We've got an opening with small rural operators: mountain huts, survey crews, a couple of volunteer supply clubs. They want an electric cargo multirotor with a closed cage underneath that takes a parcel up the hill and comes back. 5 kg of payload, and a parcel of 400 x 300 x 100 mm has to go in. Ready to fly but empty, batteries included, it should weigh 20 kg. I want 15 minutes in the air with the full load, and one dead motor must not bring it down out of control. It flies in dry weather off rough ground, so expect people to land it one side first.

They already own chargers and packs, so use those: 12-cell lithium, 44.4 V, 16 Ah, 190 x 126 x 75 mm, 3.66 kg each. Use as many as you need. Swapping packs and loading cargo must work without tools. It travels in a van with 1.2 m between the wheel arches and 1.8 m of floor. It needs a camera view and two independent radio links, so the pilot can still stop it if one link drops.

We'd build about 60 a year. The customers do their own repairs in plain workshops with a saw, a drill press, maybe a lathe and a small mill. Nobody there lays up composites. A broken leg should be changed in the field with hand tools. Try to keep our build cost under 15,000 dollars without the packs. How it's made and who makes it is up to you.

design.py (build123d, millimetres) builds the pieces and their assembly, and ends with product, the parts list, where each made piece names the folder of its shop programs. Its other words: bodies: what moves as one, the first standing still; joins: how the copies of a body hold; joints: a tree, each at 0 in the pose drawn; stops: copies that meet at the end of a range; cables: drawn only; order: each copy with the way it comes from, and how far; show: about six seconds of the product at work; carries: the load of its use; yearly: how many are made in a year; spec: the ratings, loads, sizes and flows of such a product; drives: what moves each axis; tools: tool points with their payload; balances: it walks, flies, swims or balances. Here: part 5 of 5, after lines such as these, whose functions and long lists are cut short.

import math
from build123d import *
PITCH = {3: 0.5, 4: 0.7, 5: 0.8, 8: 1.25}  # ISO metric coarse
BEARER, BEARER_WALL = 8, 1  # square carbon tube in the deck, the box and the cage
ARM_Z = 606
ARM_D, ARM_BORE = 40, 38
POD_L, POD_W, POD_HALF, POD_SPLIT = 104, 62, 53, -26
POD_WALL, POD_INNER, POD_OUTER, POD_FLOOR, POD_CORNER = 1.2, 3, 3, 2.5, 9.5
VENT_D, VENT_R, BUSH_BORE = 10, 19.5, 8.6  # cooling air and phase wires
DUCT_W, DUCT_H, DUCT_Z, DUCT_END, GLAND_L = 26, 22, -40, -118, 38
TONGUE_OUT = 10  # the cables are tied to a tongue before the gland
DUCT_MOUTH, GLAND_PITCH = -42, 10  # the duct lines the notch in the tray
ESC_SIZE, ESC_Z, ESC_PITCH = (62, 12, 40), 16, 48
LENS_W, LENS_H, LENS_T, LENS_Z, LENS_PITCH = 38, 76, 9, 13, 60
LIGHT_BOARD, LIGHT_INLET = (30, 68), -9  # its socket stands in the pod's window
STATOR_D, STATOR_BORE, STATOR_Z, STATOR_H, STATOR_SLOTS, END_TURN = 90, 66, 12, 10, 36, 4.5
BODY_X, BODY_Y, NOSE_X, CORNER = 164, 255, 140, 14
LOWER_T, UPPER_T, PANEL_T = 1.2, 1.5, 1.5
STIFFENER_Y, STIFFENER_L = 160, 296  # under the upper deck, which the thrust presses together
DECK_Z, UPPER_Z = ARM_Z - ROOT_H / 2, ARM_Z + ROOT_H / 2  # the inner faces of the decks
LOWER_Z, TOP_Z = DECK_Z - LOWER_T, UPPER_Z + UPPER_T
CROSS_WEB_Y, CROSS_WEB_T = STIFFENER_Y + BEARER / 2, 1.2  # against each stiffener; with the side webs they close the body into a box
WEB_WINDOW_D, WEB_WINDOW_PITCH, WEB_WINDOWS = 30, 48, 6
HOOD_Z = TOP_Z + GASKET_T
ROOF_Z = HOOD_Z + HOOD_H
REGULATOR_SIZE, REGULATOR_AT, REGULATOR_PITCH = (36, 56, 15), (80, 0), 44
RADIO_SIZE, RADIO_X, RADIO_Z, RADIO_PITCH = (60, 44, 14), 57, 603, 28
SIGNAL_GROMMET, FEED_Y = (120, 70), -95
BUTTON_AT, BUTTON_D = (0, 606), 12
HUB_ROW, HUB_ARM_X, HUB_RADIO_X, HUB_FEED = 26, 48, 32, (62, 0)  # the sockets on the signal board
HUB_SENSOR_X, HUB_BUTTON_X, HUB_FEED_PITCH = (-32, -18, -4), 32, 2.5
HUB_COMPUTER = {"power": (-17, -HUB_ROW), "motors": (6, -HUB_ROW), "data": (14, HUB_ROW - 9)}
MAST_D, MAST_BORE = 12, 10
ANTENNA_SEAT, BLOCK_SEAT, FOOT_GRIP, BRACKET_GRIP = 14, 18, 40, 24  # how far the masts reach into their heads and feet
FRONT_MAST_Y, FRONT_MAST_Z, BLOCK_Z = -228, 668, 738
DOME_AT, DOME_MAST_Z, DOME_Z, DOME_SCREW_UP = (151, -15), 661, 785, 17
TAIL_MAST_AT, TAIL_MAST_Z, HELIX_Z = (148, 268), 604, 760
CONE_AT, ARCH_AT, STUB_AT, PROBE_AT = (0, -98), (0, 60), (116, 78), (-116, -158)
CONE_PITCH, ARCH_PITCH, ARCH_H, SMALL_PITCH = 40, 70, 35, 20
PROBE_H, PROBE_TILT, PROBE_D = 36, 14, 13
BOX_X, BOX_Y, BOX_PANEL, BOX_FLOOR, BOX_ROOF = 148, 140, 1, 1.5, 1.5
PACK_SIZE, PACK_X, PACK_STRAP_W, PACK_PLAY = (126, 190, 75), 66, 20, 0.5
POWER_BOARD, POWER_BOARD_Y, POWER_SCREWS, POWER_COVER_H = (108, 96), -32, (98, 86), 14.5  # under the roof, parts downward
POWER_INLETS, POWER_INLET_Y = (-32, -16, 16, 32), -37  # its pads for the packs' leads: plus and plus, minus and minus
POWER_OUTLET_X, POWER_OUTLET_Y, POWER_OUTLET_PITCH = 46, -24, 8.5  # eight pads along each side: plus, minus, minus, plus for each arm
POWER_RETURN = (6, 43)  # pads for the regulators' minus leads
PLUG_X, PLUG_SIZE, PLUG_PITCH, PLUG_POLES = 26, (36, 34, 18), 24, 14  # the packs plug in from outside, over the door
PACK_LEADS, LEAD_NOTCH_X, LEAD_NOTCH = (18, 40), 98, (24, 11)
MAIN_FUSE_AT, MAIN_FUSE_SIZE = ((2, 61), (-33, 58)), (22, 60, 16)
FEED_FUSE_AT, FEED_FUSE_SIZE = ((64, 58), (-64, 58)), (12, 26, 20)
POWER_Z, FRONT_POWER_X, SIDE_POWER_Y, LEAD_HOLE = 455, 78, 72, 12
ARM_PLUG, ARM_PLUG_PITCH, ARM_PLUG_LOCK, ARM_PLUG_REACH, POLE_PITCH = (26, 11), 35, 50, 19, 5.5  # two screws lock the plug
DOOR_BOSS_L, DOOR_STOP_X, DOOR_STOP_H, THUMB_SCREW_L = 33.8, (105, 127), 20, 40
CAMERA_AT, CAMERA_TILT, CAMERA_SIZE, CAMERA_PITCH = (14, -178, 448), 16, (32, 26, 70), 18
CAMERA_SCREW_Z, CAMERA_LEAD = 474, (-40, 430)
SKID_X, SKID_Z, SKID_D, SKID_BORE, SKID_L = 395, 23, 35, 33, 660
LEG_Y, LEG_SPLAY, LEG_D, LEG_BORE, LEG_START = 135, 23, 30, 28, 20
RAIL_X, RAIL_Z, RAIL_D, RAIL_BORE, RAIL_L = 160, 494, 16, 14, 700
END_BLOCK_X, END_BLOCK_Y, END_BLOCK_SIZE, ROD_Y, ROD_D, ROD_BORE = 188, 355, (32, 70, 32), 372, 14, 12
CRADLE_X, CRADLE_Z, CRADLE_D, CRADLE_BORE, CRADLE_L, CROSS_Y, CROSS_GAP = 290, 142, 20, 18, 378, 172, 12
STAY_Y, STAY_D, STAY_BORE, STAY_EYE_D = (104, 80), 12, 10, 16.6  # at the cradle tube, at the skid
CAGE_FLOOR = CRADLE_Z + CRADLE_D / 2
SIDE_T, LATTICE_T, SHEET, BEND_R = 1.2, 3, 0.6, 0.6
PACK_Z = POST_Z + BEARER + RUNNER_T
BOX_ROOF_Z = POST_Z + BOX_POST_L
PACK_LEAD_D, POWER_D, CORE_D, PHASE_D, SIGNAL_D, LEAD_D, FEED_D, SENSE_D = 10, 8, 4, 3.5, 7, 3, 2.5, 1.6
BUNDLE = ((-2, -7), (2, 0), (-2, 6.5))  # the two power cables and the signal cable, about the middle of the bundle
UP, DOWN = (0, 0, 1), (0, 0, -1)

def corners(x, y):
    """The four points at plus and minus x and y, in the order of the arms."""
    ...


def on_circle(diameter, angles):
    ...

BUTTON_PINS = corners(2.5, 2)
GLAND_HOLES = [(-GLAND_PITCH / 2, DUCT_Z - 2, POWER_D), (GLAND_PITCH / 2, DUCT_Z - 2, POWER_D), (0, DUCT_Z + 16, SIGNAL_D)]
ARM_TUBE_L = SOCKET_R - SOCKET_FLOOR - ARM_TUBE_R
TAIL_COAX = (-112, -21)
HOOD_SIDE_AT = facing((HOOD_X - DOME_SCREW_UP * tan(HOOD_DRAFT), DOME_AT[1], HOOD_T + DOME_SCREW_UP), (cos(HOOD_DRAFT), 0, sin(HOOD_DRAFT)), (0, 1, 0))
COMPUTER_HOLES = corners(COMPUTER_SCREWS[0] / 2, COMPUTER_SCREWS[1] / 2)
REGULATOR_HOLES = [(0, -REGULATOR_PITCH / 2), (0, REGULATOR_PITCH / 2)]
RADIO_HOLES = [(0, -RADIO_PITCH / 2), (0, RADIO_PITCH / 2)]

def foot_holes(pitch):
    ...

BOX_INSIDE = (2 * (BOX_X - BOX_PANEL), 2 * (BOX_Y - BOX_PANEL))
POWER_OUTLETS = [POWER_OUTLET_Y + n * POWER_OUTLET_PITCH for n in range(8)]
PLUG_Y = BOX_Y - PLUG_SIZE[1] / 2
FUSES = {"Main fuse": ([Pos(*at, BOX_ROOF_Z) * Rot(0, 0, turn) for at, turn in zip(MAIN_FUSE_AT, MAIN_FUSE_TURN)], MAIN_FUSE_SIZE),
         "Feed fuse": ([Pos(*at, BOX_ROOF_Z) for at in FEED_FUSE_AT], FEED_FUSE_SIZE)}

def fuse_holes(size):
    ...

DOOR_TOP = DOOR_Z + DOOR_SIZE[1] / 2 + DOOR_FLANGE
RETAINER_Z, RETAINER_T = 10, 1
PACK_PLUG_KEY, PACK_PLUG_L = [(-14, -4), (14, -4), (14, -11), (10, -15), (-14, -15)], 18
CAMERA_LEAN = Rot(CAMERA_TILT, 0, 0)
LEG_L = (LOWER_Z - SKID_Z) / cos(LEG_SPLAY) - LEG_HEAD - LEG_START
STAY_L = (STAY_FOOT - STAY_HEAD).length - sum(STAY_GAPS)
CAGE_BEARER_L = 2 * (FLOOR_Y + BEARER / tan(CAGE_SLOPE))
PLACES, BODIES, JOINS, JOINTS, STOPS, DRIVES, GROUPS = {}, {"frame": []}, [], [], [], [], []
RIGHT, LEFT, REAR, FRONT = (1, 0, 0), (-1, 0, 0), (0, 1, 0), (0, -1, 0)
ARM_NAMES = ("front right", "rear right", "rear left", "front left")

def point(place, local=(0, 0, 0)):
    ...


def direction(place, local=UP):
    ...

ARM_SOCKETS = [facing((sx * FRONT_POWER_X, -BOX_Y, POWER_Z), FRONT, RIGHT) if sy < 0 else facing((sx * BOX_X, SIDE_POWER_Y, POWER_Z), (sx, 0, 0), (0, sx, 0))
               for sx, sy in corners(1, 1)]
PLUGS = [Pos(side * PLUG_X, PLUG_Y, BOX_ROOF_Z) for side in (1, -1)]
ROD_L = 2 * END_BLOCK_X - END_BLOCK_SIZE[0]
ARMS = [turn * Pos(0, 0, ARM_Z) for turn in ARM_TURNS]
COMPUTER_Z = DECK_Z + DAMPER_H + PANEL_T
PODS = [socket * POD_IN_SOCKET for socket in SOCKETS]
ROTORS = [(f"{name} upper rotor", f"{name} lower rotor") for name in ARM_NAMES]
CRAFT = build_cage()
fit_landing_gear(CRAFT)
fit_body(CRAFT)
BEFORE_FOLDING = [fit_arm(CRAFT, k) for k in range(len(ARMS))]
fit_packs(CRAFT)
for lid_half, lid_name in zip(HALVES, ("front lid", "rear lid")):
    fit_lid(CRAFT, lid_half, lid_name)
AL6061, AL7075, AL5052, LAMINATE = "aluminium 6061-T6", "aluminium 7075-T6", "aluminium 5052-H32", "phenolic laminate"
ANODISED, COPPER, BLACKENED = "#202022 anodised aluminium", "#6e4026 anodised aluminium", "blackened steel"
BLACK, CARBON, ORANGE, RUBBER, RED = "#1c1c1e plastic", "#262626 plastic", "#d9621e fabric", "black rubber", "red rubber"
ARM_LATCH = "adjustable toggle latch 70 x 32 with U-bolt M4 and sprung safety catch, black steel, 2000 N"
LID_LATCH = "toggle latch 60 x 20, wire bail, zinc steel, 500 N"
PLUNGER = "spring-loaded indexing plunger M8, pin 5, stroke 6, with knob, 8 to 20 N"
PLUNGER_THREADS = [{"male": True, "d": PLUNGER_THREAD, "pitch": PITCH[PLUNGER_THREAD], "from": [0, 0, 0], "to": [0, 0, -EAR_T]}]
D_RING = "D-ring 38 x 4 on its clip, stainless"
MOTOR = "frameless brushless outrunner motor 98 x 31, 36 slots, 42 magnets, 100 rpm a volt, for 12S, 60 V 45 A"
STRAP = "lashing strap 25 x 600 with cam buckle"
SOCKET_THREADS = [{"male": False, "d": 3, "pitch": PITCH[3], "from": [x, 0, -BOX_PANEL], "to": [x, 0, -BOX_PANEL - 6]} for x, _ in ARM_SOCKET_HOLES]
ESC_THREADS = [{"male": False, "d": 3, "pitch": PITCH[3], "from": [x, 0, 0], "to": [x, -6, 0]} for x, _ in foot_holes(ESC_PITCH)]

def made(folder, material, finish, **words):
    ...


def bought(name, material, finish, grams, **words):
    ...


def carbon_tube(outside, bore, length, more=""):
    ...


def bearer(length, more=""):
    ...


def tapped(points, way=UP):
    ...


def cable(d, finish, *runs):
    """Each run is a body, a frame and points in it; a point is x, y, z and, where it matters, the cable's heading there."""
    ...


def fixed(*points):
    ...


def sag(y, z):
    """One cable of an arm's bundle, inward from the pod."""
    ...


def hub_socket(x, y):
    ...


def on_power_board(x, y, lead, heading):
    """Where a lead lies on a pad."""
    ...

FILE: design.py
def motor_feeds(k):
    """From the power board to an arm's socket, whose poles are plus, minus, minus, plus in every copy."""
    socket, (sx, sy) = ARM_SOCKETS[k], corners(1, 1)[k]
    rows = POWER_OUTLETS[4:] if sy < 0 else POWER_OUTLETS[:4]
    poles = sorted((point(socket, ((n - 1.5) * POLE_PITCH, 0, -ARM_PLUG_REACH)) for n in range(4)), key=lambda p: -sx * p[0] if sy < 0 else -p[1])
    cables = []
    for row, pole, finish in zip(rows, poles, (RED, RUBBER, RUBBER, RED)):
        pad = on_power_board(sx * POWER_OUTLET_X, row, CORE_D, (sx, 0, 0))
        out = (sx * (POWER_BOARD[0] / 2 + 4), *pad[1:])
        cables.append(cable(CORE_D, finish, fixed(pad, out, (*pole, direction(socket)))))
    return cables


def arm_cables(k):
    arm, pod, (sx, sy) = f"{ARM_NAMES[k]} arm", PODS[k], corners(1, 1)[k]
    esc_y, esc_low, esc_top = POD_W / 2 - POD_WALL - ESC_SIZE[1], ESC_Z - ESC_SIZE[2] / 2, ESC_Z + ESC_SIZE[2] / 2
    cables, fork = motor_feeds(k), (10, 0, -12)
    for side, (y, z), (gland_y, gland_z, _) in zip((-1, 1), BUNDLE, GLAND_HOLES):  # a twin-core cable to each controller
        s = POLE_PITCH * side * sx
        if sy < 0:
            loop = [(sx * 216, -228 + s, 447), (sx * 160, -236 + s, 428), (sx * (100 + s), -214, 442), (sx * (FRONT_POWER_X + s), -BOX_Y - ARM_PLUG_REACH, POWER_Z, REAR)]
        else:
            loop = [(sx * (272 - s), 168, 447), (sx * (268 - s), 112, 426), (sx * (222 - 0.5 * s), 76 + s, 442),
                    (sx * (BOX_X + ARM_PLUG_REACH), SIDE_POWER_Y + s, POWER_Z, (-sx, 0, 0))]
        cables.append(cable(POWER_D, RUBBER,
                            (arm, pod, (-2, side * (esc_y + 4), esc_low, DOWN),
                             *[(x, gland_y, gland_z - dip, LEFT) for x, dip in ((DUCT_MOUTH, 1), (DUCT_END, 0), (DUCT_END - TONGUE_OUT, 0))]),
                            (arm, ARMS[k], *sag(y, z)), ("frame", ARMS[k], (345, POWER_D / 2 * side, -96, (-0.2, 0, -1))), fixed(*loop)))
        cables.append(cable(LEAD_D, "white rubber", (arm, pod, (*fork, RIGHT), (42, side * 10, 0, UP), (ESC_SIZE[0] / 2, side * (esc_y + 4), ESC_Z, LEFT))))
    cables.append(cable(LEAD_D, RED, (arm, pod, (*fork, RIGHT), (POD_L / 2, 0, LENS_Z + LIGHT_INLET, RIGHT))))
    for u, v in on_circle(4.2, (90, 210, 330)):  # three phases to each stator, through a vent of the motor's seat
        coil = POD_HALF + STATOR_Z + STATOR_H + END_TURN
        cables.append(cable(PHASE_D, RUBBER, (arm, pod, (u, VENT_R + 2 + v, esc_top, UP), (u, VENT_R + v, POD_HALF, UP), (u, VENT_R + v, POD_HALF + 12, UP),
                                              (2 * u, STATOR_BORE / 2 + 2, coil - 1, REAR))))
        cables.append(cable(PHASE_D, RUBBER, (arm, pod, (22 + u, -esc_y - 4 + v, esc_low, DOWN), (VENT_R + u, v, 4 - POD_HALF, DOWN),
                                              (VENT_R + u, v, -POD_HALF - 12, DOWN), (STATOR_BORE / 2 + 2, 2 * v, 1 - coil, RIGHT))))
    x, y = sx * SIGNAL_GROMMET[0], sy * SIGNAL_GROMMET[1]
    inside = [(sx * 105, -30, 616), (sx * 68, 50, 625)] if sy < 0 else [(sx * 102, 92, 622), (sx * 70, 122, 624)]
    cables.append(cable(SIGNAL_D, RUBBER,
                        (arm, pod, (*fork, LEFT), (-48, 0, DUCT_Z + 6, LEFT), (DUCT_END + GLAND_L, 0, DUCT_Z + 6, LEFT),
                         *[(x, 0, GLAND_HOLES[2][1], LEFT) for x in (DUCT_END, DUCT_END - TONGUE_OUT)]),
                        (arm, ARMS[k], *sag(*BUNDLE[2])), ("frame", ARMS[k], (325, 0, -66)),
                        fixed((sx * 218, sy * 150, 530), (sx * 195, sy * 92, 530), (sx * 152, sy * 74, 536), (x, y, LOWER_Z - 3, UP), (x, y, DECK_Z + 3, UP), *inside,
                              hub_socket(sx * HUB_ARM_X, sy * HUB_ROW))))
    return cables


def up_to_deck(x, y):
    return [(x, FEED_Y + y, BOX_ROOF_Z + BOX_ROOF, UP), (x, FEED_Y + y, DECK_Z + 4, UP)]


def through_web(window, x, z):
    """A place in a window of the front cross web, counted from the left."""
    return ((window - (WEB_WINDOWS + 1) / 2) * WEB_WINDOW_PITCH + x, -CROSS_WEB_Y, ARM_Z + z)


def fuse_ends(name, number, drop):
    places, size = FUSES[name]
    return [(*point(places[number], (0, end * size[1] / 2, -drop)), direction(places[number], FRONT)) for end in (1, -1)]


def pack_cables(number, side):
    """From a pack, out over the door to its plug, and from its socket to the power board; the poles lie alike in both packs and both sockets."""
    cables, plug, drop = [], PLUGS[number], -PLUG_SIZE[2] / 2 - 0.5
    for pole, finish, inlet in ((-1, RED, POWER_INLETS[1 - number]), (1, RUBBER, POWER_INLETS[3 - number])):
        x, notch, z = point(plug, (pole * PLUG_POLES / 2, 0, 0))[0], side * LEAD_NOTCH_X - pole * LEAD_NOTCH[0] / 4, DOOR_TOP + 0.5 + LEAD_NOTCH[1] / 2
        back, mouth = PLUG_Y - PLUG_SIZE[1] / 2, BOX_Y + PACK_PLUG_L
        cables.append(cable(PACK_LEAD_D, finish, fixed((side * PACK_X - pole * PACK_LEADS[0], PACK_LEADS[1], PACK_Z + PACK_SIZE[2], UP), (notch, BOX_Y - 20, z, REAR),
                                                       (notch, mouth, z, REAR), ((notch + x) / 2, mouth + abs(notch - x) / 2, z + 7, (-side, 0, 0)),
                                                       (x, mouth, BOX_ROOF_Z + drop, FRONT))))
        socket, pad = (x, back, BOX_ROOF_Z + drop, FRONT), on_power_board(inlet, POWER_INLET_Y, PACK_LEAD_D, FRONT)
        edge = (inlet, POWER_BOARD_Y + POWER_BOARD[1] / 2 - 3, *pad[2:])
        if pole < 0:
            fuse_in, fuse_out = fuse_ends("Main fuse", number, 11)
            cables += [cable(PACK_LEAD_D, finish, fixed(socket, fuse_in)), cable(PACK_LEAD_D, finish, fixed(fuse_out, edge, pad))]
        else:
            cables.append(cable(PACK_LEAD_D, finish, fixed(socket, *([] if side > 0 else [(4, 52, BOX_ROOF_Z - 23, (0.8, -1, 0.2))]), edge, pad)))
    return cables


def supply_cables():
    cables, riser = [], on_circle(4.6, range(18, 360, 72))
    for number, (side, slots) in enumerate(((1, (riser[4], riser[0])), (-1, (riser[3], riser[2])))):
        feed, under = side * REGULATOR_AT[0], BOX_ROOF_Z - 2
        main_in, (feed_in, feed_out) = fuse_ends("Main fuse", number, 2)[0], fuse_ends("Feed fuse", number, 2)
        cables += pack_cables(number, side)
        cables.append(cable(FEED_D, RED, fixed((*main_in[:3], REAR), ((main_in[0] + feed_in[0]) / 2, main_in[1] + 11, under, (side, 0, 0)), feed_in)))
        plus = [feed_out, (feed_out[0], FEED_Y + 22, under, FRONT), (side * 30, FEED_Y, under - 10, (-side, 0, -0.2))]
        minus = [on_power_board(side * POWER_RETURN[0], POWER_RETURN[1], FEED_D, FRONT), on_power_board(side * POWER_RETURN[0], POWER_BOARD[1] / 2 + 4, FEED_D, FRONT)]
        for pole, finish, start, slot in zip((-1, 1), (RED, RUBBER), (plus, minus), slots):
            cables.append(cable(FEED_D, finish, fixed(*start, *up_to_deck(*slot), (side * 30, -84 + 4 * pole, 603 + 2 * pole),
                                                      (feed + 5 * pole, -REGULATOR_SIZE[1] / 2, DECK_Z + 7, REAR))))
            cables.append(cable(FEED_D, finish, fixed((feed + 5 * pole, REGULATOR_SIZE[1] / 2, DECK_Z + 7, REAR), (side * 74, 84 + 2 * pole, 606),
                                                      hub_socket(side * HUB_FEED[0], HUB_FEED[1] + HUB_FEED_PITCH * (pole - 1) / 2))))
        sense = [(feed - 5, -REGULATOR_SIZE[1] / 2, DECK_Z + 9, FRONT), (feed - 5, -REGULATOR_SIZE[1] / 2 - 7, DECK_Z + 16, UP),
                 (feed - 5, -REGULATOR_SIZE[1] / 2, DECK_Z + 23, REAR), (side * 68, 98, 613)]
        cables.append(cable(SENSE_D, RED, fixed(*sense, hub_socket(side * HUB_FEED[0], HUB_FEED[1] + HUB_FEED_PITCH))))
    camera = point(Pos(*CAMERA_AT) * CAMERA_LEAN, (-CAMERA_SIZE[0] / 2, 0, -20))
    cables.append(cable(FEED_D, RUBBER, fixed((*camera, LEFT), (CAMERA_LEAD[0], -BOX_Y - 4, CAMERA_LEAD[1], REAR), (CAMERA_LEAD[0], 4 - BOX_Y, CAMERA_LEAD[1], REAR),
                                              *up_to_deck(*riser[1]), (-20, -120, 604), through_web(2, 9, -6), (-15 - RADIO_X, PANEL_T + RADIO_SIZE[2] - BODY_Y, RADIO_Z, FRONT))))
    return cables


def signal_cables():
    mast_x, mast_y = TAIL_MAST_AT
    radio_y, radio_z, low = PANEL_T + RADIO_SIZE[2] - BODY_Y, RADIO_Z, ROOF_Z - 12
    dome = point(Pos(0, 0, HOOD_Z) * HOOD_SIDE_AT)
    block_x, probe_x, dome_x = HUB_SENSOR_X[1], HUB_SENSOR_X[0], HUB_SENSOR_X[2]
    runs = [
        *[[(x, 33, COMPUTER_Z + 15, UP), ((x + at[0]) / 2, 62, 630), hub_socket(*at)] for x, at in zip((-13, 0, 13), HUB_COMPUTER.values())],
        [(0, FRONT_MAST_Y, BLOCK_Z + BLOCK_SEAT, DOWN), (0, FRONT_MAST_Y, HOOD_Z + 4, DOWN), (0, -202, 617, REAR), through_web(3, 9, 7), (-30, -60, 640), (-20, 90, 640),
         hub_socket(block_x, HUB_ROW)],
        [(*DOME_AT, DOME_Z + ANTENNA_SEAT, DOWN), (*DOME_AT, dome[2] + 11, DOWN), (dome[0] + 3, *dome[1:], LEFT), (100, 10, 650), (30, 110, 640),
         hub_socket(dome_x, HUB_ROW)],
        [(*PROBE_AT, ROOF_Z + PROBE_H - PROBE_D / 2, DOWN), (*PROBE_AT, low, DOWN), (-100, -110, 648), (-35, 105, 640), hub_socket(probe_x, HUB_ROW)],
        [(*CONE_AT, ROOF_Z, DOWN), (*CONE_AT, low, DOWN), through_web(3, -4, 6), (15 - RADIO_X, radio_y, radio_z + 12, FRONT)],
        [(*STUB_AT, ROOF_Z, DOWN), (*STUB_AT, low, DOWN), (90, 30, 655), through_web(4, -6, 0), (15 - RADIO_X, radio_y, radio_z - 12, FRONT)],
        [(*ARCH_AT, ROOF_Z + ARCH_H - 5, DOWN), (*ARCH_AT, low, DOWN), (30, 10, 652), through_web(4, 6, 7), (RADIO_X - 15, radio_y, radio_z + 12, FRONT)],
        [(mast_x, mast_y, HELIX_Z + ANTENNA_SEAT, DOWN), (mast_x, mast_y, TAIL_MAST_Z - 6, DOWN), (mast_x - 18, mast_y + 12, 578),
         (-TAIL_COAX[0], BODY_Y + 3, ARM_Z + TAIL_COAX[1], FRONT), (-TAIL_COAX[0], BODY_Y - 14, ARM_Z + TAIL_COAX[1], FRONT),
         (134, 130, 621, FRONT), (134, -60, 624, FRONT), through_web(5, 6, 7), (RADIO_X + 15, radio_y, radio_z + 12, FRONT)],
    ]
    for side, window in ((1, 5), (-1, 2)):
        runs.append([(side * RADIO_X, radio_y, radio_z - 12, REAR), through_web(window, -9 * side, 2), (side * 50, -110, 612, REAR), (side * 46, 40, 612, REAR),
                     hub_socket(side * HUB_RADIO_X, -HUB_ROW)])
    cables = [cable(LEAD_D, RUBBER, fixed(*run)) for run in runs]
    for (x, z), pin in zip(BUTTON_PINS, (3, 1, -1, -3)):
        cables.append(cable(1.6, RED, fixed((BUTTON_AT[0] + x, BODY_Y - 23, BUTTON_AT[1] + z, FRONT), (24 + pin, 170, 610 + z), hub_socket(HUB_BUTTON_X + pin, HUB_ROW))))
    return cables

# Rails and what they feed
# 44.4 V (50.4 V charged): two 12S packs of 16 Ah; 80 A in loaded hover, 340 A with all eight drives at their peak of 4 N m and 3,800 rpm.
#   Each pack (170 A at most): leads of 16 mm2, a latching anti-spark plug of 200 A outside the door, which is the isolator, and a fuse of 200 A, to the power board.
#   Each controller (60 V 80 A, 42 A at most): its own fuse of 60 A on that board, two poles of the arm's locked plug, a cable of 2 x 4 mm2; three phase wires of 2.1 mm2.
#   Each regulator: a pair of 1 mm2 leads (1.5 A) from one pack, taken off ahead of its main fuse and fused with 5 A.
#   Each pack's voltage: a wire of 0.34 mm2 from its regulator's fused input to a divider on the signal board; on a low pack the flight computer warns, then lands.
# 12 V: two regulators of 5 A, joined by diodes on the signal board; 2 A in all. Each of the ten branches has its own fuse there.
#   Flight computer: three leads to that board, for power with the light switch, both pack voltages and both poles of the arming button,
#   for the eight motor lines and for five serial ports.
#   Two radios, two GNSS receivers, airspeed probe: one lead each, with 12 V and a serial port of its own. The camera's lead goes to the video radio, which feeds it.
#   Each pod: a signal cable that forks inside it, with switched 12 V for the light (0.15 A) and a PWM line with its return for each controller; no line is shared.
#   The arming button, pushed in, grounds the motor lines through diodes, one pole for the upper rotors and one for the lower, and the controllers stop;
#   each pole is fed from 12 V through 10 kilohm on the signal board and bridged by 10 kilohm at the button, and a divider there leads to an analogue input:
#   about 6 V with whole leads, which keeps the diodes shut, near 12 V with a broken one, 0 when pushed in. On a broken lead the flight computer stops
#   the motors on the ground and refuses to start them, but flies on in the air. In flight and from afar, the pilot stops the drives by either radio. The motors have no brakes and no encoders.
# Four coaxial leads join the radios to their antennas.
CABLES = [c for k in range(len(ARMS)) for c in arm_cables(k)] + supply_cables() + signal_cables()


def rotors_at(turns):
    """Neighbours turn opposite ways, and so do the two rotors of an arm, whose axes point apart."""
    return {rotor: (-1) ** k * 360 * turns for k, pair in enumerate(ROTORS) for rotor in pair}


product = {
    "name": "Coaxial cargo multirotor",
    "yearly": 60,
    "pieces": {
        "Motor base": made("motor_base", AL6061, COPPER),
        "Motor bell": made("motor_bell", AL7075, COPPER),
        "Motor shaft": made("motor_shaft", "stainless steel 303", "stainless steel"),
        "Cooling cover": made("cooling_cover", AL5052, ANODISED),
        "Stator": bought(MOTOR, "electrical steel and copper", "copper", 145),
        "Magnet ring": bought(MOTOR, "steel and NdFeB", "blackened steel", 100),
        "Bearing outer ring": {"bought": "BEARING 6801", "finish": "steel"},
        "Bearing inner ring": {"bought": "BEARING 6801", "finish": "steel"},
        "Circlip": bought("shaft circlip DIN 471 12 x 1, groove 11.5 x 1.1", "spring steel", "blackened spring steel", 0.496, flexible=True),
        "Preload washer": bought("bearing wave washer 12.2 x 14.9, 1.8 high when free, 30 N at 1", "spring steel", "blackened spring steel", 0.1, flexible=True),
        "Propeller hub": made("propeller_hub", AL7075, ANODISED),
        "Pivot pin": made("pivot_pin", "stainless steel 420", "stainless steel"),
        "Hub cap": made("hub_cap", AL7075, ANODISED),
        "Blade washer": bought("PTFE thrust washer 8.2 x 14 x 1", "PTFE", BLACK, 0.22),
        "Blade bush": bought("plain bush 8 x 10 x 10, steel-backed PTFE", "steel and PTFE", "steel", 2),
        "Wave washer": {"bought": "DIN137 M8", "finish": BLACKENED},
        "Anticlockwise blade": bought("folding propeller blade 29.2 x 9.5 inch, anticlockwise", "carbon fibre on foam", CARBON, 36),
        "Clockwise blade": bought("folding propeller blade 29.2 x 9.5 inch, clockwise", "carbon fibre on foam", CARBON, 36),
        "Pod": made("pod", AL7075, ANODISED),
        "Pod tray": made("pod_tray", AL7075, ANODISED),
        "Pod socket": made("pod_socket", AL6061, ANODISED),
        "Cable shroud": made("cable_shroud", "PA12", BLACK),
        "Motor controller": bought("brushless motor controller for 12S, 60 V 80 A, field oriented, PWM input, potted", "aluminium and resin", ANODISED, 50, threads=ESC_THREADS),
        "Lead bush": bought("nylon snap bush for a hole of 10, bore 8.6", "PA6", BLACK, 0.15),
        "Light board": made("light_board", "FR4", "black plastic"),
        "Lens": made("lens", "resin", "clear"),
        "Lens gasket": made("lens_gasket", "foam", "black foam"),
        "Arm root": made("arm_root", AL7075, ANODISED),
        "Front fold sleeve": made("front_fold_sleeve", AL7075, ANODISED),
        "Rear fold sleeve": made("rear_fold_sleeve", AL7075, ANODISED),
        "Hinge pin": made("hinge_pin", "stainless steel 420", "stainless steel"),
        "Hinge bush": bought("flanged plain bush 8 x 10 x 9.5, flange 15, steel-backed PTFE, 140 MPa", "steel and PTFE", "steel", 2.5),
        "Pin clip": {"bought": "DIN6799 7", "finish": BLACKENED},
        "Arm tube": carbon_tube(ARM_D, ARM_BORE, ARM_TUBE_L, ", cross-drilled"),
        "Arm latch base": bought(ARM_LATCH, "steel", BLACKENED, 12),
        "Arm latch lever": bought(ARM_LATCH, "steel", BLACKENED, 14),
        "Arm latch bail": bought(ARM_LATCH, "steel", BLACKENED, 15),
        "Arm latch pawl": bought(ARM_LATCH, "steel", BLACKENED, 1.5),
        "Arm catch plate": bought("cast hook for draw latch 70, 24 wide, black steel, 2000 N", "steel", BLACKENED, 10),
        "Plunger body": bought(PLUNGER, "stainless steel", "stainless steel", 7, threads=PLUNGER_THREADS),
        "Plunger pin": bought(PLUNGER, "hardened steel and PA6", BLACK, 5),
        "Lid latch base": bought(LID_LATCH, "zinc steel", "zinc steel", 4.6),
        "Lid latch lever": bought(LID_LATCH, "zinc steel", "zinc steel", 6.6),
        "Lid latch bail": bought(LID_LATCH, "zinc steel", "zinc steel", 3.1),
        "Lid catch plate": bought("catch plate for toggle latch 60, 20 wide, zinc steel, 600 N", "zinc steel", "zinc steel", 2.5),
        "Lower deck": made("lower_deck", AL7075, ANODISED),
        "Upper deck": made("upper_deck", AL7075, ANODISED),
        "Deck stiffener": bearer(STIFFENER_L),
        "Side web": made("side_web", LAMINATE, CARBON),
        "Nose panel": made("nose_panel", LAMINATE, CARBON),
        "Tail panel": made("tail_panel", LAMINATE, CARBON),
        "Right corner post": made("right_corner_post", "PA12", BLACK),
        "Left corner post": made("left_corner_post", "PA12", BLACK),
        "Standoff": made("standoff", AL6061, "aluminium"),
        "Hood": made("hood", "ASA", CARBON),
        "Chin": made("chin", "ASA", CARBON),
        "Hood gasket": made("hood_gasket", "foam", "black foam"),
        "Mount pad": made("mount_pad", "foam", "black foam"),
        "Shim": bought("nylon washer 3.2 x 7 x 1", "PA6", BLACK, 0.04),
        "Computer tray": made("computer_tray", LAMINATE, CARBON),
        "Damper": bought("damping ball 15 x 12 for holes of 8", "silicone", "blue rubber", 1.4),
        "Flight computer": bought("flight computer with three inertial units, barometer, eight PWM outputs, a switch output, four analogue inputs and five serial ports, 12 V 3 W",
                                  "aluminium and FR4", "orange plastic", 73, threads=tapped(COMPUTER_HOLES)),
        "Regulator": bought("step-down regulator 60 V to 12 V 5 A", "aluminium and FR4", ANODISED, 38, threads=tapped(REGULATOR_HOLES)),
        "Radio": bought("telemetry and control radio 900 MHz, serial, 12 V 4 W", "aluminium and FR4", "aluminium", 38, threads=tapped(RADIO_HOLES)),
        "Video radio": bought("video and control radio 2.4 GHz with camera input, serial, 12 V 4 W", "aluminium and FR4", "aluminium", 38, threads=tapped(RADIO_HOLES)),
        "Signal board": made("signal_board", "FR4", "green plastic"),
        "Arming button": bought("sealed latching push button M12 x 0.75, two poles, 2 A, with 10 kilohm soldered across each pole", "stainless steel", "stainless steel", 6,
                                threads=[{"male": True, "d": BUTTON_D, "pitch": 0.75, "from": [0, 0, 0], "to": [0, 0, -12]}]),
        "Button nut": bought("thin nut M12 x 0.75, 14 across flats", "brass", "nickel", 1.2,
                             threads=[{"male": False, "d": BUTTON_D, "pitch": 0.75, "from": [0, 0, 0], "to": [0, 0, 3]}]),
        "Cable tie": bought("releasable cable strap 10 wide", "PA6", BLACK, 1.2, flexible=True),
        "Cable hanger": bought("hook and loop cable strap 10 wide", "polyester fabric", "black fabric", 1.6, flexible=True),
        "Gland tie": bought("cable tie 4.8 wide", "PA6", BLACK, 0.6, flexible=True),
        "Front mast foot": made("front_mast_foot", "PA12", BLACK),
        "Mast backing": made("mast_backing", AL7075, ANODISED),
        "Dome bracket": made("dome_bracket", "PA12", BLACK),
        "Tail bracket": made("tail_bracket", "PA12", BLACK),
        "Antenna arch": made("antenna_arch", "PA12", BLACK),
        "Probe post": made("probe_post", "PA12", BLACK),
        "Front mast": carbon_tube(MAST_D, MAST_BORE, BLOCK_Z + BLOCK_SEAT - FRONT_MAST_Z),
        "Dome mast": carbon_tube(MAST_D, MAST_BORE, DOME_Z + ANTENNA_SEAT - DOME_MAST_Z),
        "Tail mast": carbon_tube(MAST_D, MAST_BORE, HELIX_Z + ANTENNA_SEAT - TAIL_MAST_Z),
        "Block receiver": bought("GNSS receiver with compass, serial, 12 V 1 W", "ABS and FR4", BLACK, 70),
        "Dome antenna": bought("GNSS dome receiver, serial, 12 V 1 W", "ABS and FR4", BLACK, 60),
        "Helix antenna": bought("helix antenna 900 MHz", "ABS and copper", BLACK, 30),
        "Cone antenna": bought("cone antenna 2.4 GHz", "ABS and copper", BLACK, 30, threads=tapped(foot_holes(CONE_PITCH))),
        "Stub antenna": bought("stub antenna 2.4 GHz", "ABS and copper", BLACK, 10, threads=tapped(foot_holes(SMALL_PITCH))),
        "Whip antenna": bought("whip antenna 900 MHz", "ABS and copper", BLACK, 6),
        "Airspeed probe": bought("airspeed probe with sensor, serial, 12 V 0.3 W", "aluminium", ANODISED, 16),
        "Box post": made("box_post", AL6061, "aluminium"),
        "Box floor": made("box_floor", LAMINATE, CARBON),
        "Box roof": made("box_roof", LAMINATE, CARBON),
        "Box side": made("box_side", LAMINATE, CARBON),
        "Box front": made("box_front", LAMINATE, CARBON),
        "Box header": made("box_header", LAMINATE, CARBON),
        "Battery door": made("battery_door", "ASA", CARBON),
        "Door stop": made("door_stop", "PA12", BLACK),
        "Door boss": made("door_boss", "PA12", BLACK),
        "Pack guide": made("pack_guide", "PA12", BLACK),
        "Pack divider": made("pack_divider", "PA12", BLACK),
        "Pack stop": made("pack_stop", "PA12", BLACK),
        "Power board": made("power_board", "FR4", "green plastic"),
        "Power cover": made("power_cover", "PA12", BLACK),
        "Battery pack": bought("lithium polymer pack 12S 44.4 V 16 Ah 25 C, with protection and thermistor", "lithium polymer cells", "dark grey plastic", 3660),
        "Pack strap": bought("hook and loop battery strap 20 wide, with a pull loop", "polyester fabric", "black fabric", 11, flexible=True),
        "Pack socket": bought("latching anti-spark connector 60 V 200 A, socket", "PA6 and brass", BLACK, 25, threads=tapped(foot_holes(PLUG_PITCH), DOWN)),
        "Pack plug": bought("latching anti-spark connector 60 V 200 A, plug", "PA6 and brass", BLACK, 19),
        "Pack bearer": bearer(BOX_INSIDE[0] - 1),
        "Main fuse": bought("bolt-down fuse 58 V 200 A in its covered holder", "PA6 and copper", BLACK, 30, threads=tapped(fuse_holes(MAIN_FUSE_SIZE), DOWN)),
        "Feed fuse": bought("blade fuse 58 V 5 A in its holder", "PA6 and brass", BLACK, 6, threads=tapped(fuse_holes(FEED_FUSE_SIZE), DOWN)),
        "Arm socket": bought("keyed four-pole connector 60 V 60 A a pole, panel socket", "PA6 and brass", BLACK, 15, threads=SOCKET_THREADS),
        "Arm plug": bought("keyed four-pole connector 60 V 60 A a pole, plug with screw lock and cable clamp", "PA6 and brass", BLACK, 12),
        "Camera bracket": made("camera_bracket", "PA12", BLACK),
        "Camera": bought("wide-angle flight camera 12 V 2 W", "ABS and glass", BLACK, 45, threads=tapped(foot_holes(CAMERA_PITCH), DOWN)),
        "Leg": carbon_tube(LEG_D, LEG_BORE, LEG_L, ", cross-drilled"),
        "Skid": carbon_tube(SKID_D, SKID_BORE, SKID_L, ", cross-drilled"),
        "Cradle tube": carbon_tube(CRADLE_D, CRADLE_BORE, CRADLE_L),
        "Cross tube": carbon_tube(CRADLE_D, CRADLE_BORE, 2 * (CRADLE_X - CROSS_GAP)),
        "Stay": carbon_tube(STAY_D, STAY_BORE, STAY_L, ", cross-drilled"),
        "Rail": carbon_tube(RAIL_D, RAIL_BORE, RAIL_L),
        "Cross rod": carbon_tube(ROD_D, ROD_BORE, ROD_L, ", cross-drilled"),
        "Leg socket": made("leg_socket", AL6061, ANODISED),
        "Rail clamp": made("rail_clamp", "PA12", BLACK),
        "Cage collar": made("cage_collar", "PA12", BLACK),
        "Cradle collar": made("cradle_collar", "PA12", BLACK),
        "Skid tee": made("skid_tee", "PA12", BLACK),
        "Cradle tee": made("cradle_tee", "PA12", BLACK),
        "Saddle": made("saddle", "PA12", BLACK),
        "Stay head": made("stay_head", "PA12", BLACK),
        "Stay foot": made("stay_foot", "PA12", BLACK),
        "Rail hanger": made("rail_hanger", "PA12", BLACK),
        "Rail end block": made("rail_end_block", "PA12", BLACK),
        "Skid cap": bought("rubber ferrule for tube of 35", "rubber", RUBBER, 34),
        "Leg brace": made("leg_brace", LAMINATE, CARBON),
        "Cage bearer": bearer(CAGE_BEARER_L, ", mitred"),
        "Cage floor": made("cage_floor", AL5052, ANODISED),
        "Cage rim": made("cage_rim", AL5052, ANODISED),
        "Cage bridge": made("cage_bridge", AL5052, ANODISED),
        "Cage lid": made("cage_lid", AL5052, ANODISED),
        "Cage side": made("cage_side", LAMINATE, CARBON),
        "Cage lattice": made("cage_lattice", LAMINATE, CARBON),
        "Lid keeper": made("lid_keeper", "PA12", BLACK),
        "Cross web": made("cross_web", LAMINATE, CARBON),
        "Lashing ring": bought(D_RING, "stainless steel", "stainless steel", 14),
        "Ring clip": bought(D_RING, "stainless steel", "stainless steel", 7),
        "Lid eye": bought("eye plate 57 x 11, stainless", "stainless steel", "stainless steel", 11),
        "Lid handle": bought("webbing handle 25 x 230", "polyester fabric", ORANGE, 6),
        "Cargo strap": bought(STRAP, "polyester fabric", ORANGE, 16, flexible=True),
        "Buckle": bought(STRAP, "acetal (POM)", BLACK, 9),
        "Hood grommet": bought("thin-panel grommet, hole 7, groove 1.2", "rubber", RUBBER, 0.3, flexible=True),
        "Tail grommet": bought("thin-panel grommet, hole 7, groove 1.5", "rubber", RUBBER, 0.3, flexible=True),
        "Camera grommet": bought("thin-panel grommet, hole 12, groove 1", "rubber", RUBBER, 0.7, flexible=True),
        "Roof grommet": bought("thin-panel grommet, hole 12, groove 1.5", "rubber", RUBBER, 0.7, flexible=True),
        "Deck grommet": bought("thin-panel grommet, hole 12, groove 1.2", "rubber", RUBBER, 0.7, flexible=True),
        "Spacer M3x10": bought("aluminium round spacer M3 x 10, plain, outside 6", "aluminium", "plain aluminium", 0.55),
        "Spacer M4x5": bought("aluminium round spacer M4 x 5, plain, outside 8", "aluminium", "plain aluminium", 0.48),
        "Spacer M4x20": bought("aluminium round spacer M4 x 20, plain, outside 8", "aluminium", "plain aluminium", 1.93),
        "Thumb screw": bought("knurled knob screw M4 x 40, nylon head 20", "stainless steel and PA6", BLACK, 7,
                              threads=[{"male": True, "d": 4, "pitch": PITCH[4], "from": [0, 0, 0], "to": [0, 0, -THUMB_SCREW_L]}]),
        "Retaining washer": bought("nylon retaining washer M4, 8 x 1", "PA6", BLACK, 0.05,
                                   threads=[{"male": False, "d": 4, "pitch": PITCH[4], "from": [0, 0, 0], "to": [0, 0, RETAINER_T]}]),
        "Insert M4": {"bought": "INSERT M4x6", "finish": "brass"},
        "Dowel 3x8": {"bought": "ISO2338 3x8", "finish": "steel"},
        "Dowel 4x8": {"bought": "ISO2338 4x8", "finish": "steel"},
        "Forming screw": {"bought": "TAPPING 2.9x9.5", "finish": "zinc steel"},
        "Long forming screw": {"bought": "TAPPING 2.9x16", "finish": "zinc steel"},
        "Button screw M3x6": {"bought": "ISO7380 M3x6", "finish": "stainless steel"},
        "Button screw M3x8": {"bought": "ISO7380 M3x8", "finish": "stainless steel"},
        "Button screw M3x10": {"bought": "ISO7380 M3x10", "finish": "stainless steel"},
        "Button screw M3x12": {"bought": "ISO7380 M3x12", "finish": "stainless steel"},
        "Button screw M4x8": {"bought": "ISO7380 M4x8", "finish": BLACKENED},
        "Button screw M4x10": {"bought": "ISO7380 M4x10", "finish": BLACKENED},
        "Button screw M4x12": {"bought": "ISO7380 M4x12", "finish": BLACKENED},
        "Button screw M4x16": {"bought": "ISO7380 M4x16", "finish": BLACKENED},
        "Cap screw M3x10": {"bought": "ISO4762 M3x10", "finish": BLACKENED},
        "Cap screw M3x14": {"bought": "ISO4762 M3x14", "finish": BLACKENED},
        "Cap screw M3x20": {"bought": "ISO4762 M3x20", "finish": BLACKENED},
        "Cap screw M3x25": {"bought": "ISO4762 M3x25", "finish": BLACKENED},
        "Cap screw M3x40": {"bought": "ISO4762 M3x40", "finish": BLACKENED},
        "Cap screw M3x45": {"bought": "ISO4762 M3x45", "finish": BLACKENED},
        "Cap screw M4x30": {"bought": "ISO4762 M4x30", "finish": BLACKENED},
        "Cap screw M4x60": {"bought": "ISO4762 M4x60", "finish": BLACKENED},
        "Lock nut M3": {"bought": "ISO10511 M3", "finish": BLACKENED},
        "Lock nut M4": {"bought": "ISO10511 M4", "finish": BLACKENED},
        "Rivet 3x1.6": {"bought": "RIVET 3x1.6", "material": AL5052, "finish": ANODISED},
        "Rivet 3x1.8": {"bought": "RIVET 3x1.8", "material": AL5052, "finish": ANODISED},
        "Rivet 3x2.6": {"bought": "RIVET 3x2.6", "material": AL5052, "finish": ANODISED},
        "Rivet 3x3.6": {"bought": "RIVET 3x3.6", "material": AL5052, "finish": ANODISED},
    },
    "bodies": BODIES,
    "joins": JOINS,  # machine screws without a lock nut go in with thread locker, which isn't listed
    "joints": JOINTS,
    "stops": STOPS,
    "drives": DRIVES,
    "tools": [{"on": "Cage bearer-2", "at": [0, 0, CAGE_FLOOR + SHEET + BEARER], "payload_kg": 5}],
    "balances": True,
    "cables": CABLES,
    "order": CRAFT.steps,
    "show": [
        {"light": True, "seconds": 0.5},
        {"move": rotors_at(1), "seconds": 1.5},
        {"move": rotors_at(7), "seconds": 4, "steady": True},
    ],
    "carries": [{"on": [f"Cage bearer-{n}" for n in (1, 2, 3, 4)], "newtons": 105}, {"on": ["Pack bearer-1", "Pack bearer-2"], "newtons": 150}],  # at full thrust, 2.1 g
    "spec": {"grams": 20000, "volts": 44.4, "loads": [{"on": "Pod-1", "newtons": 150, "way": list(UP), "at": point(PODS[0])}]},
}
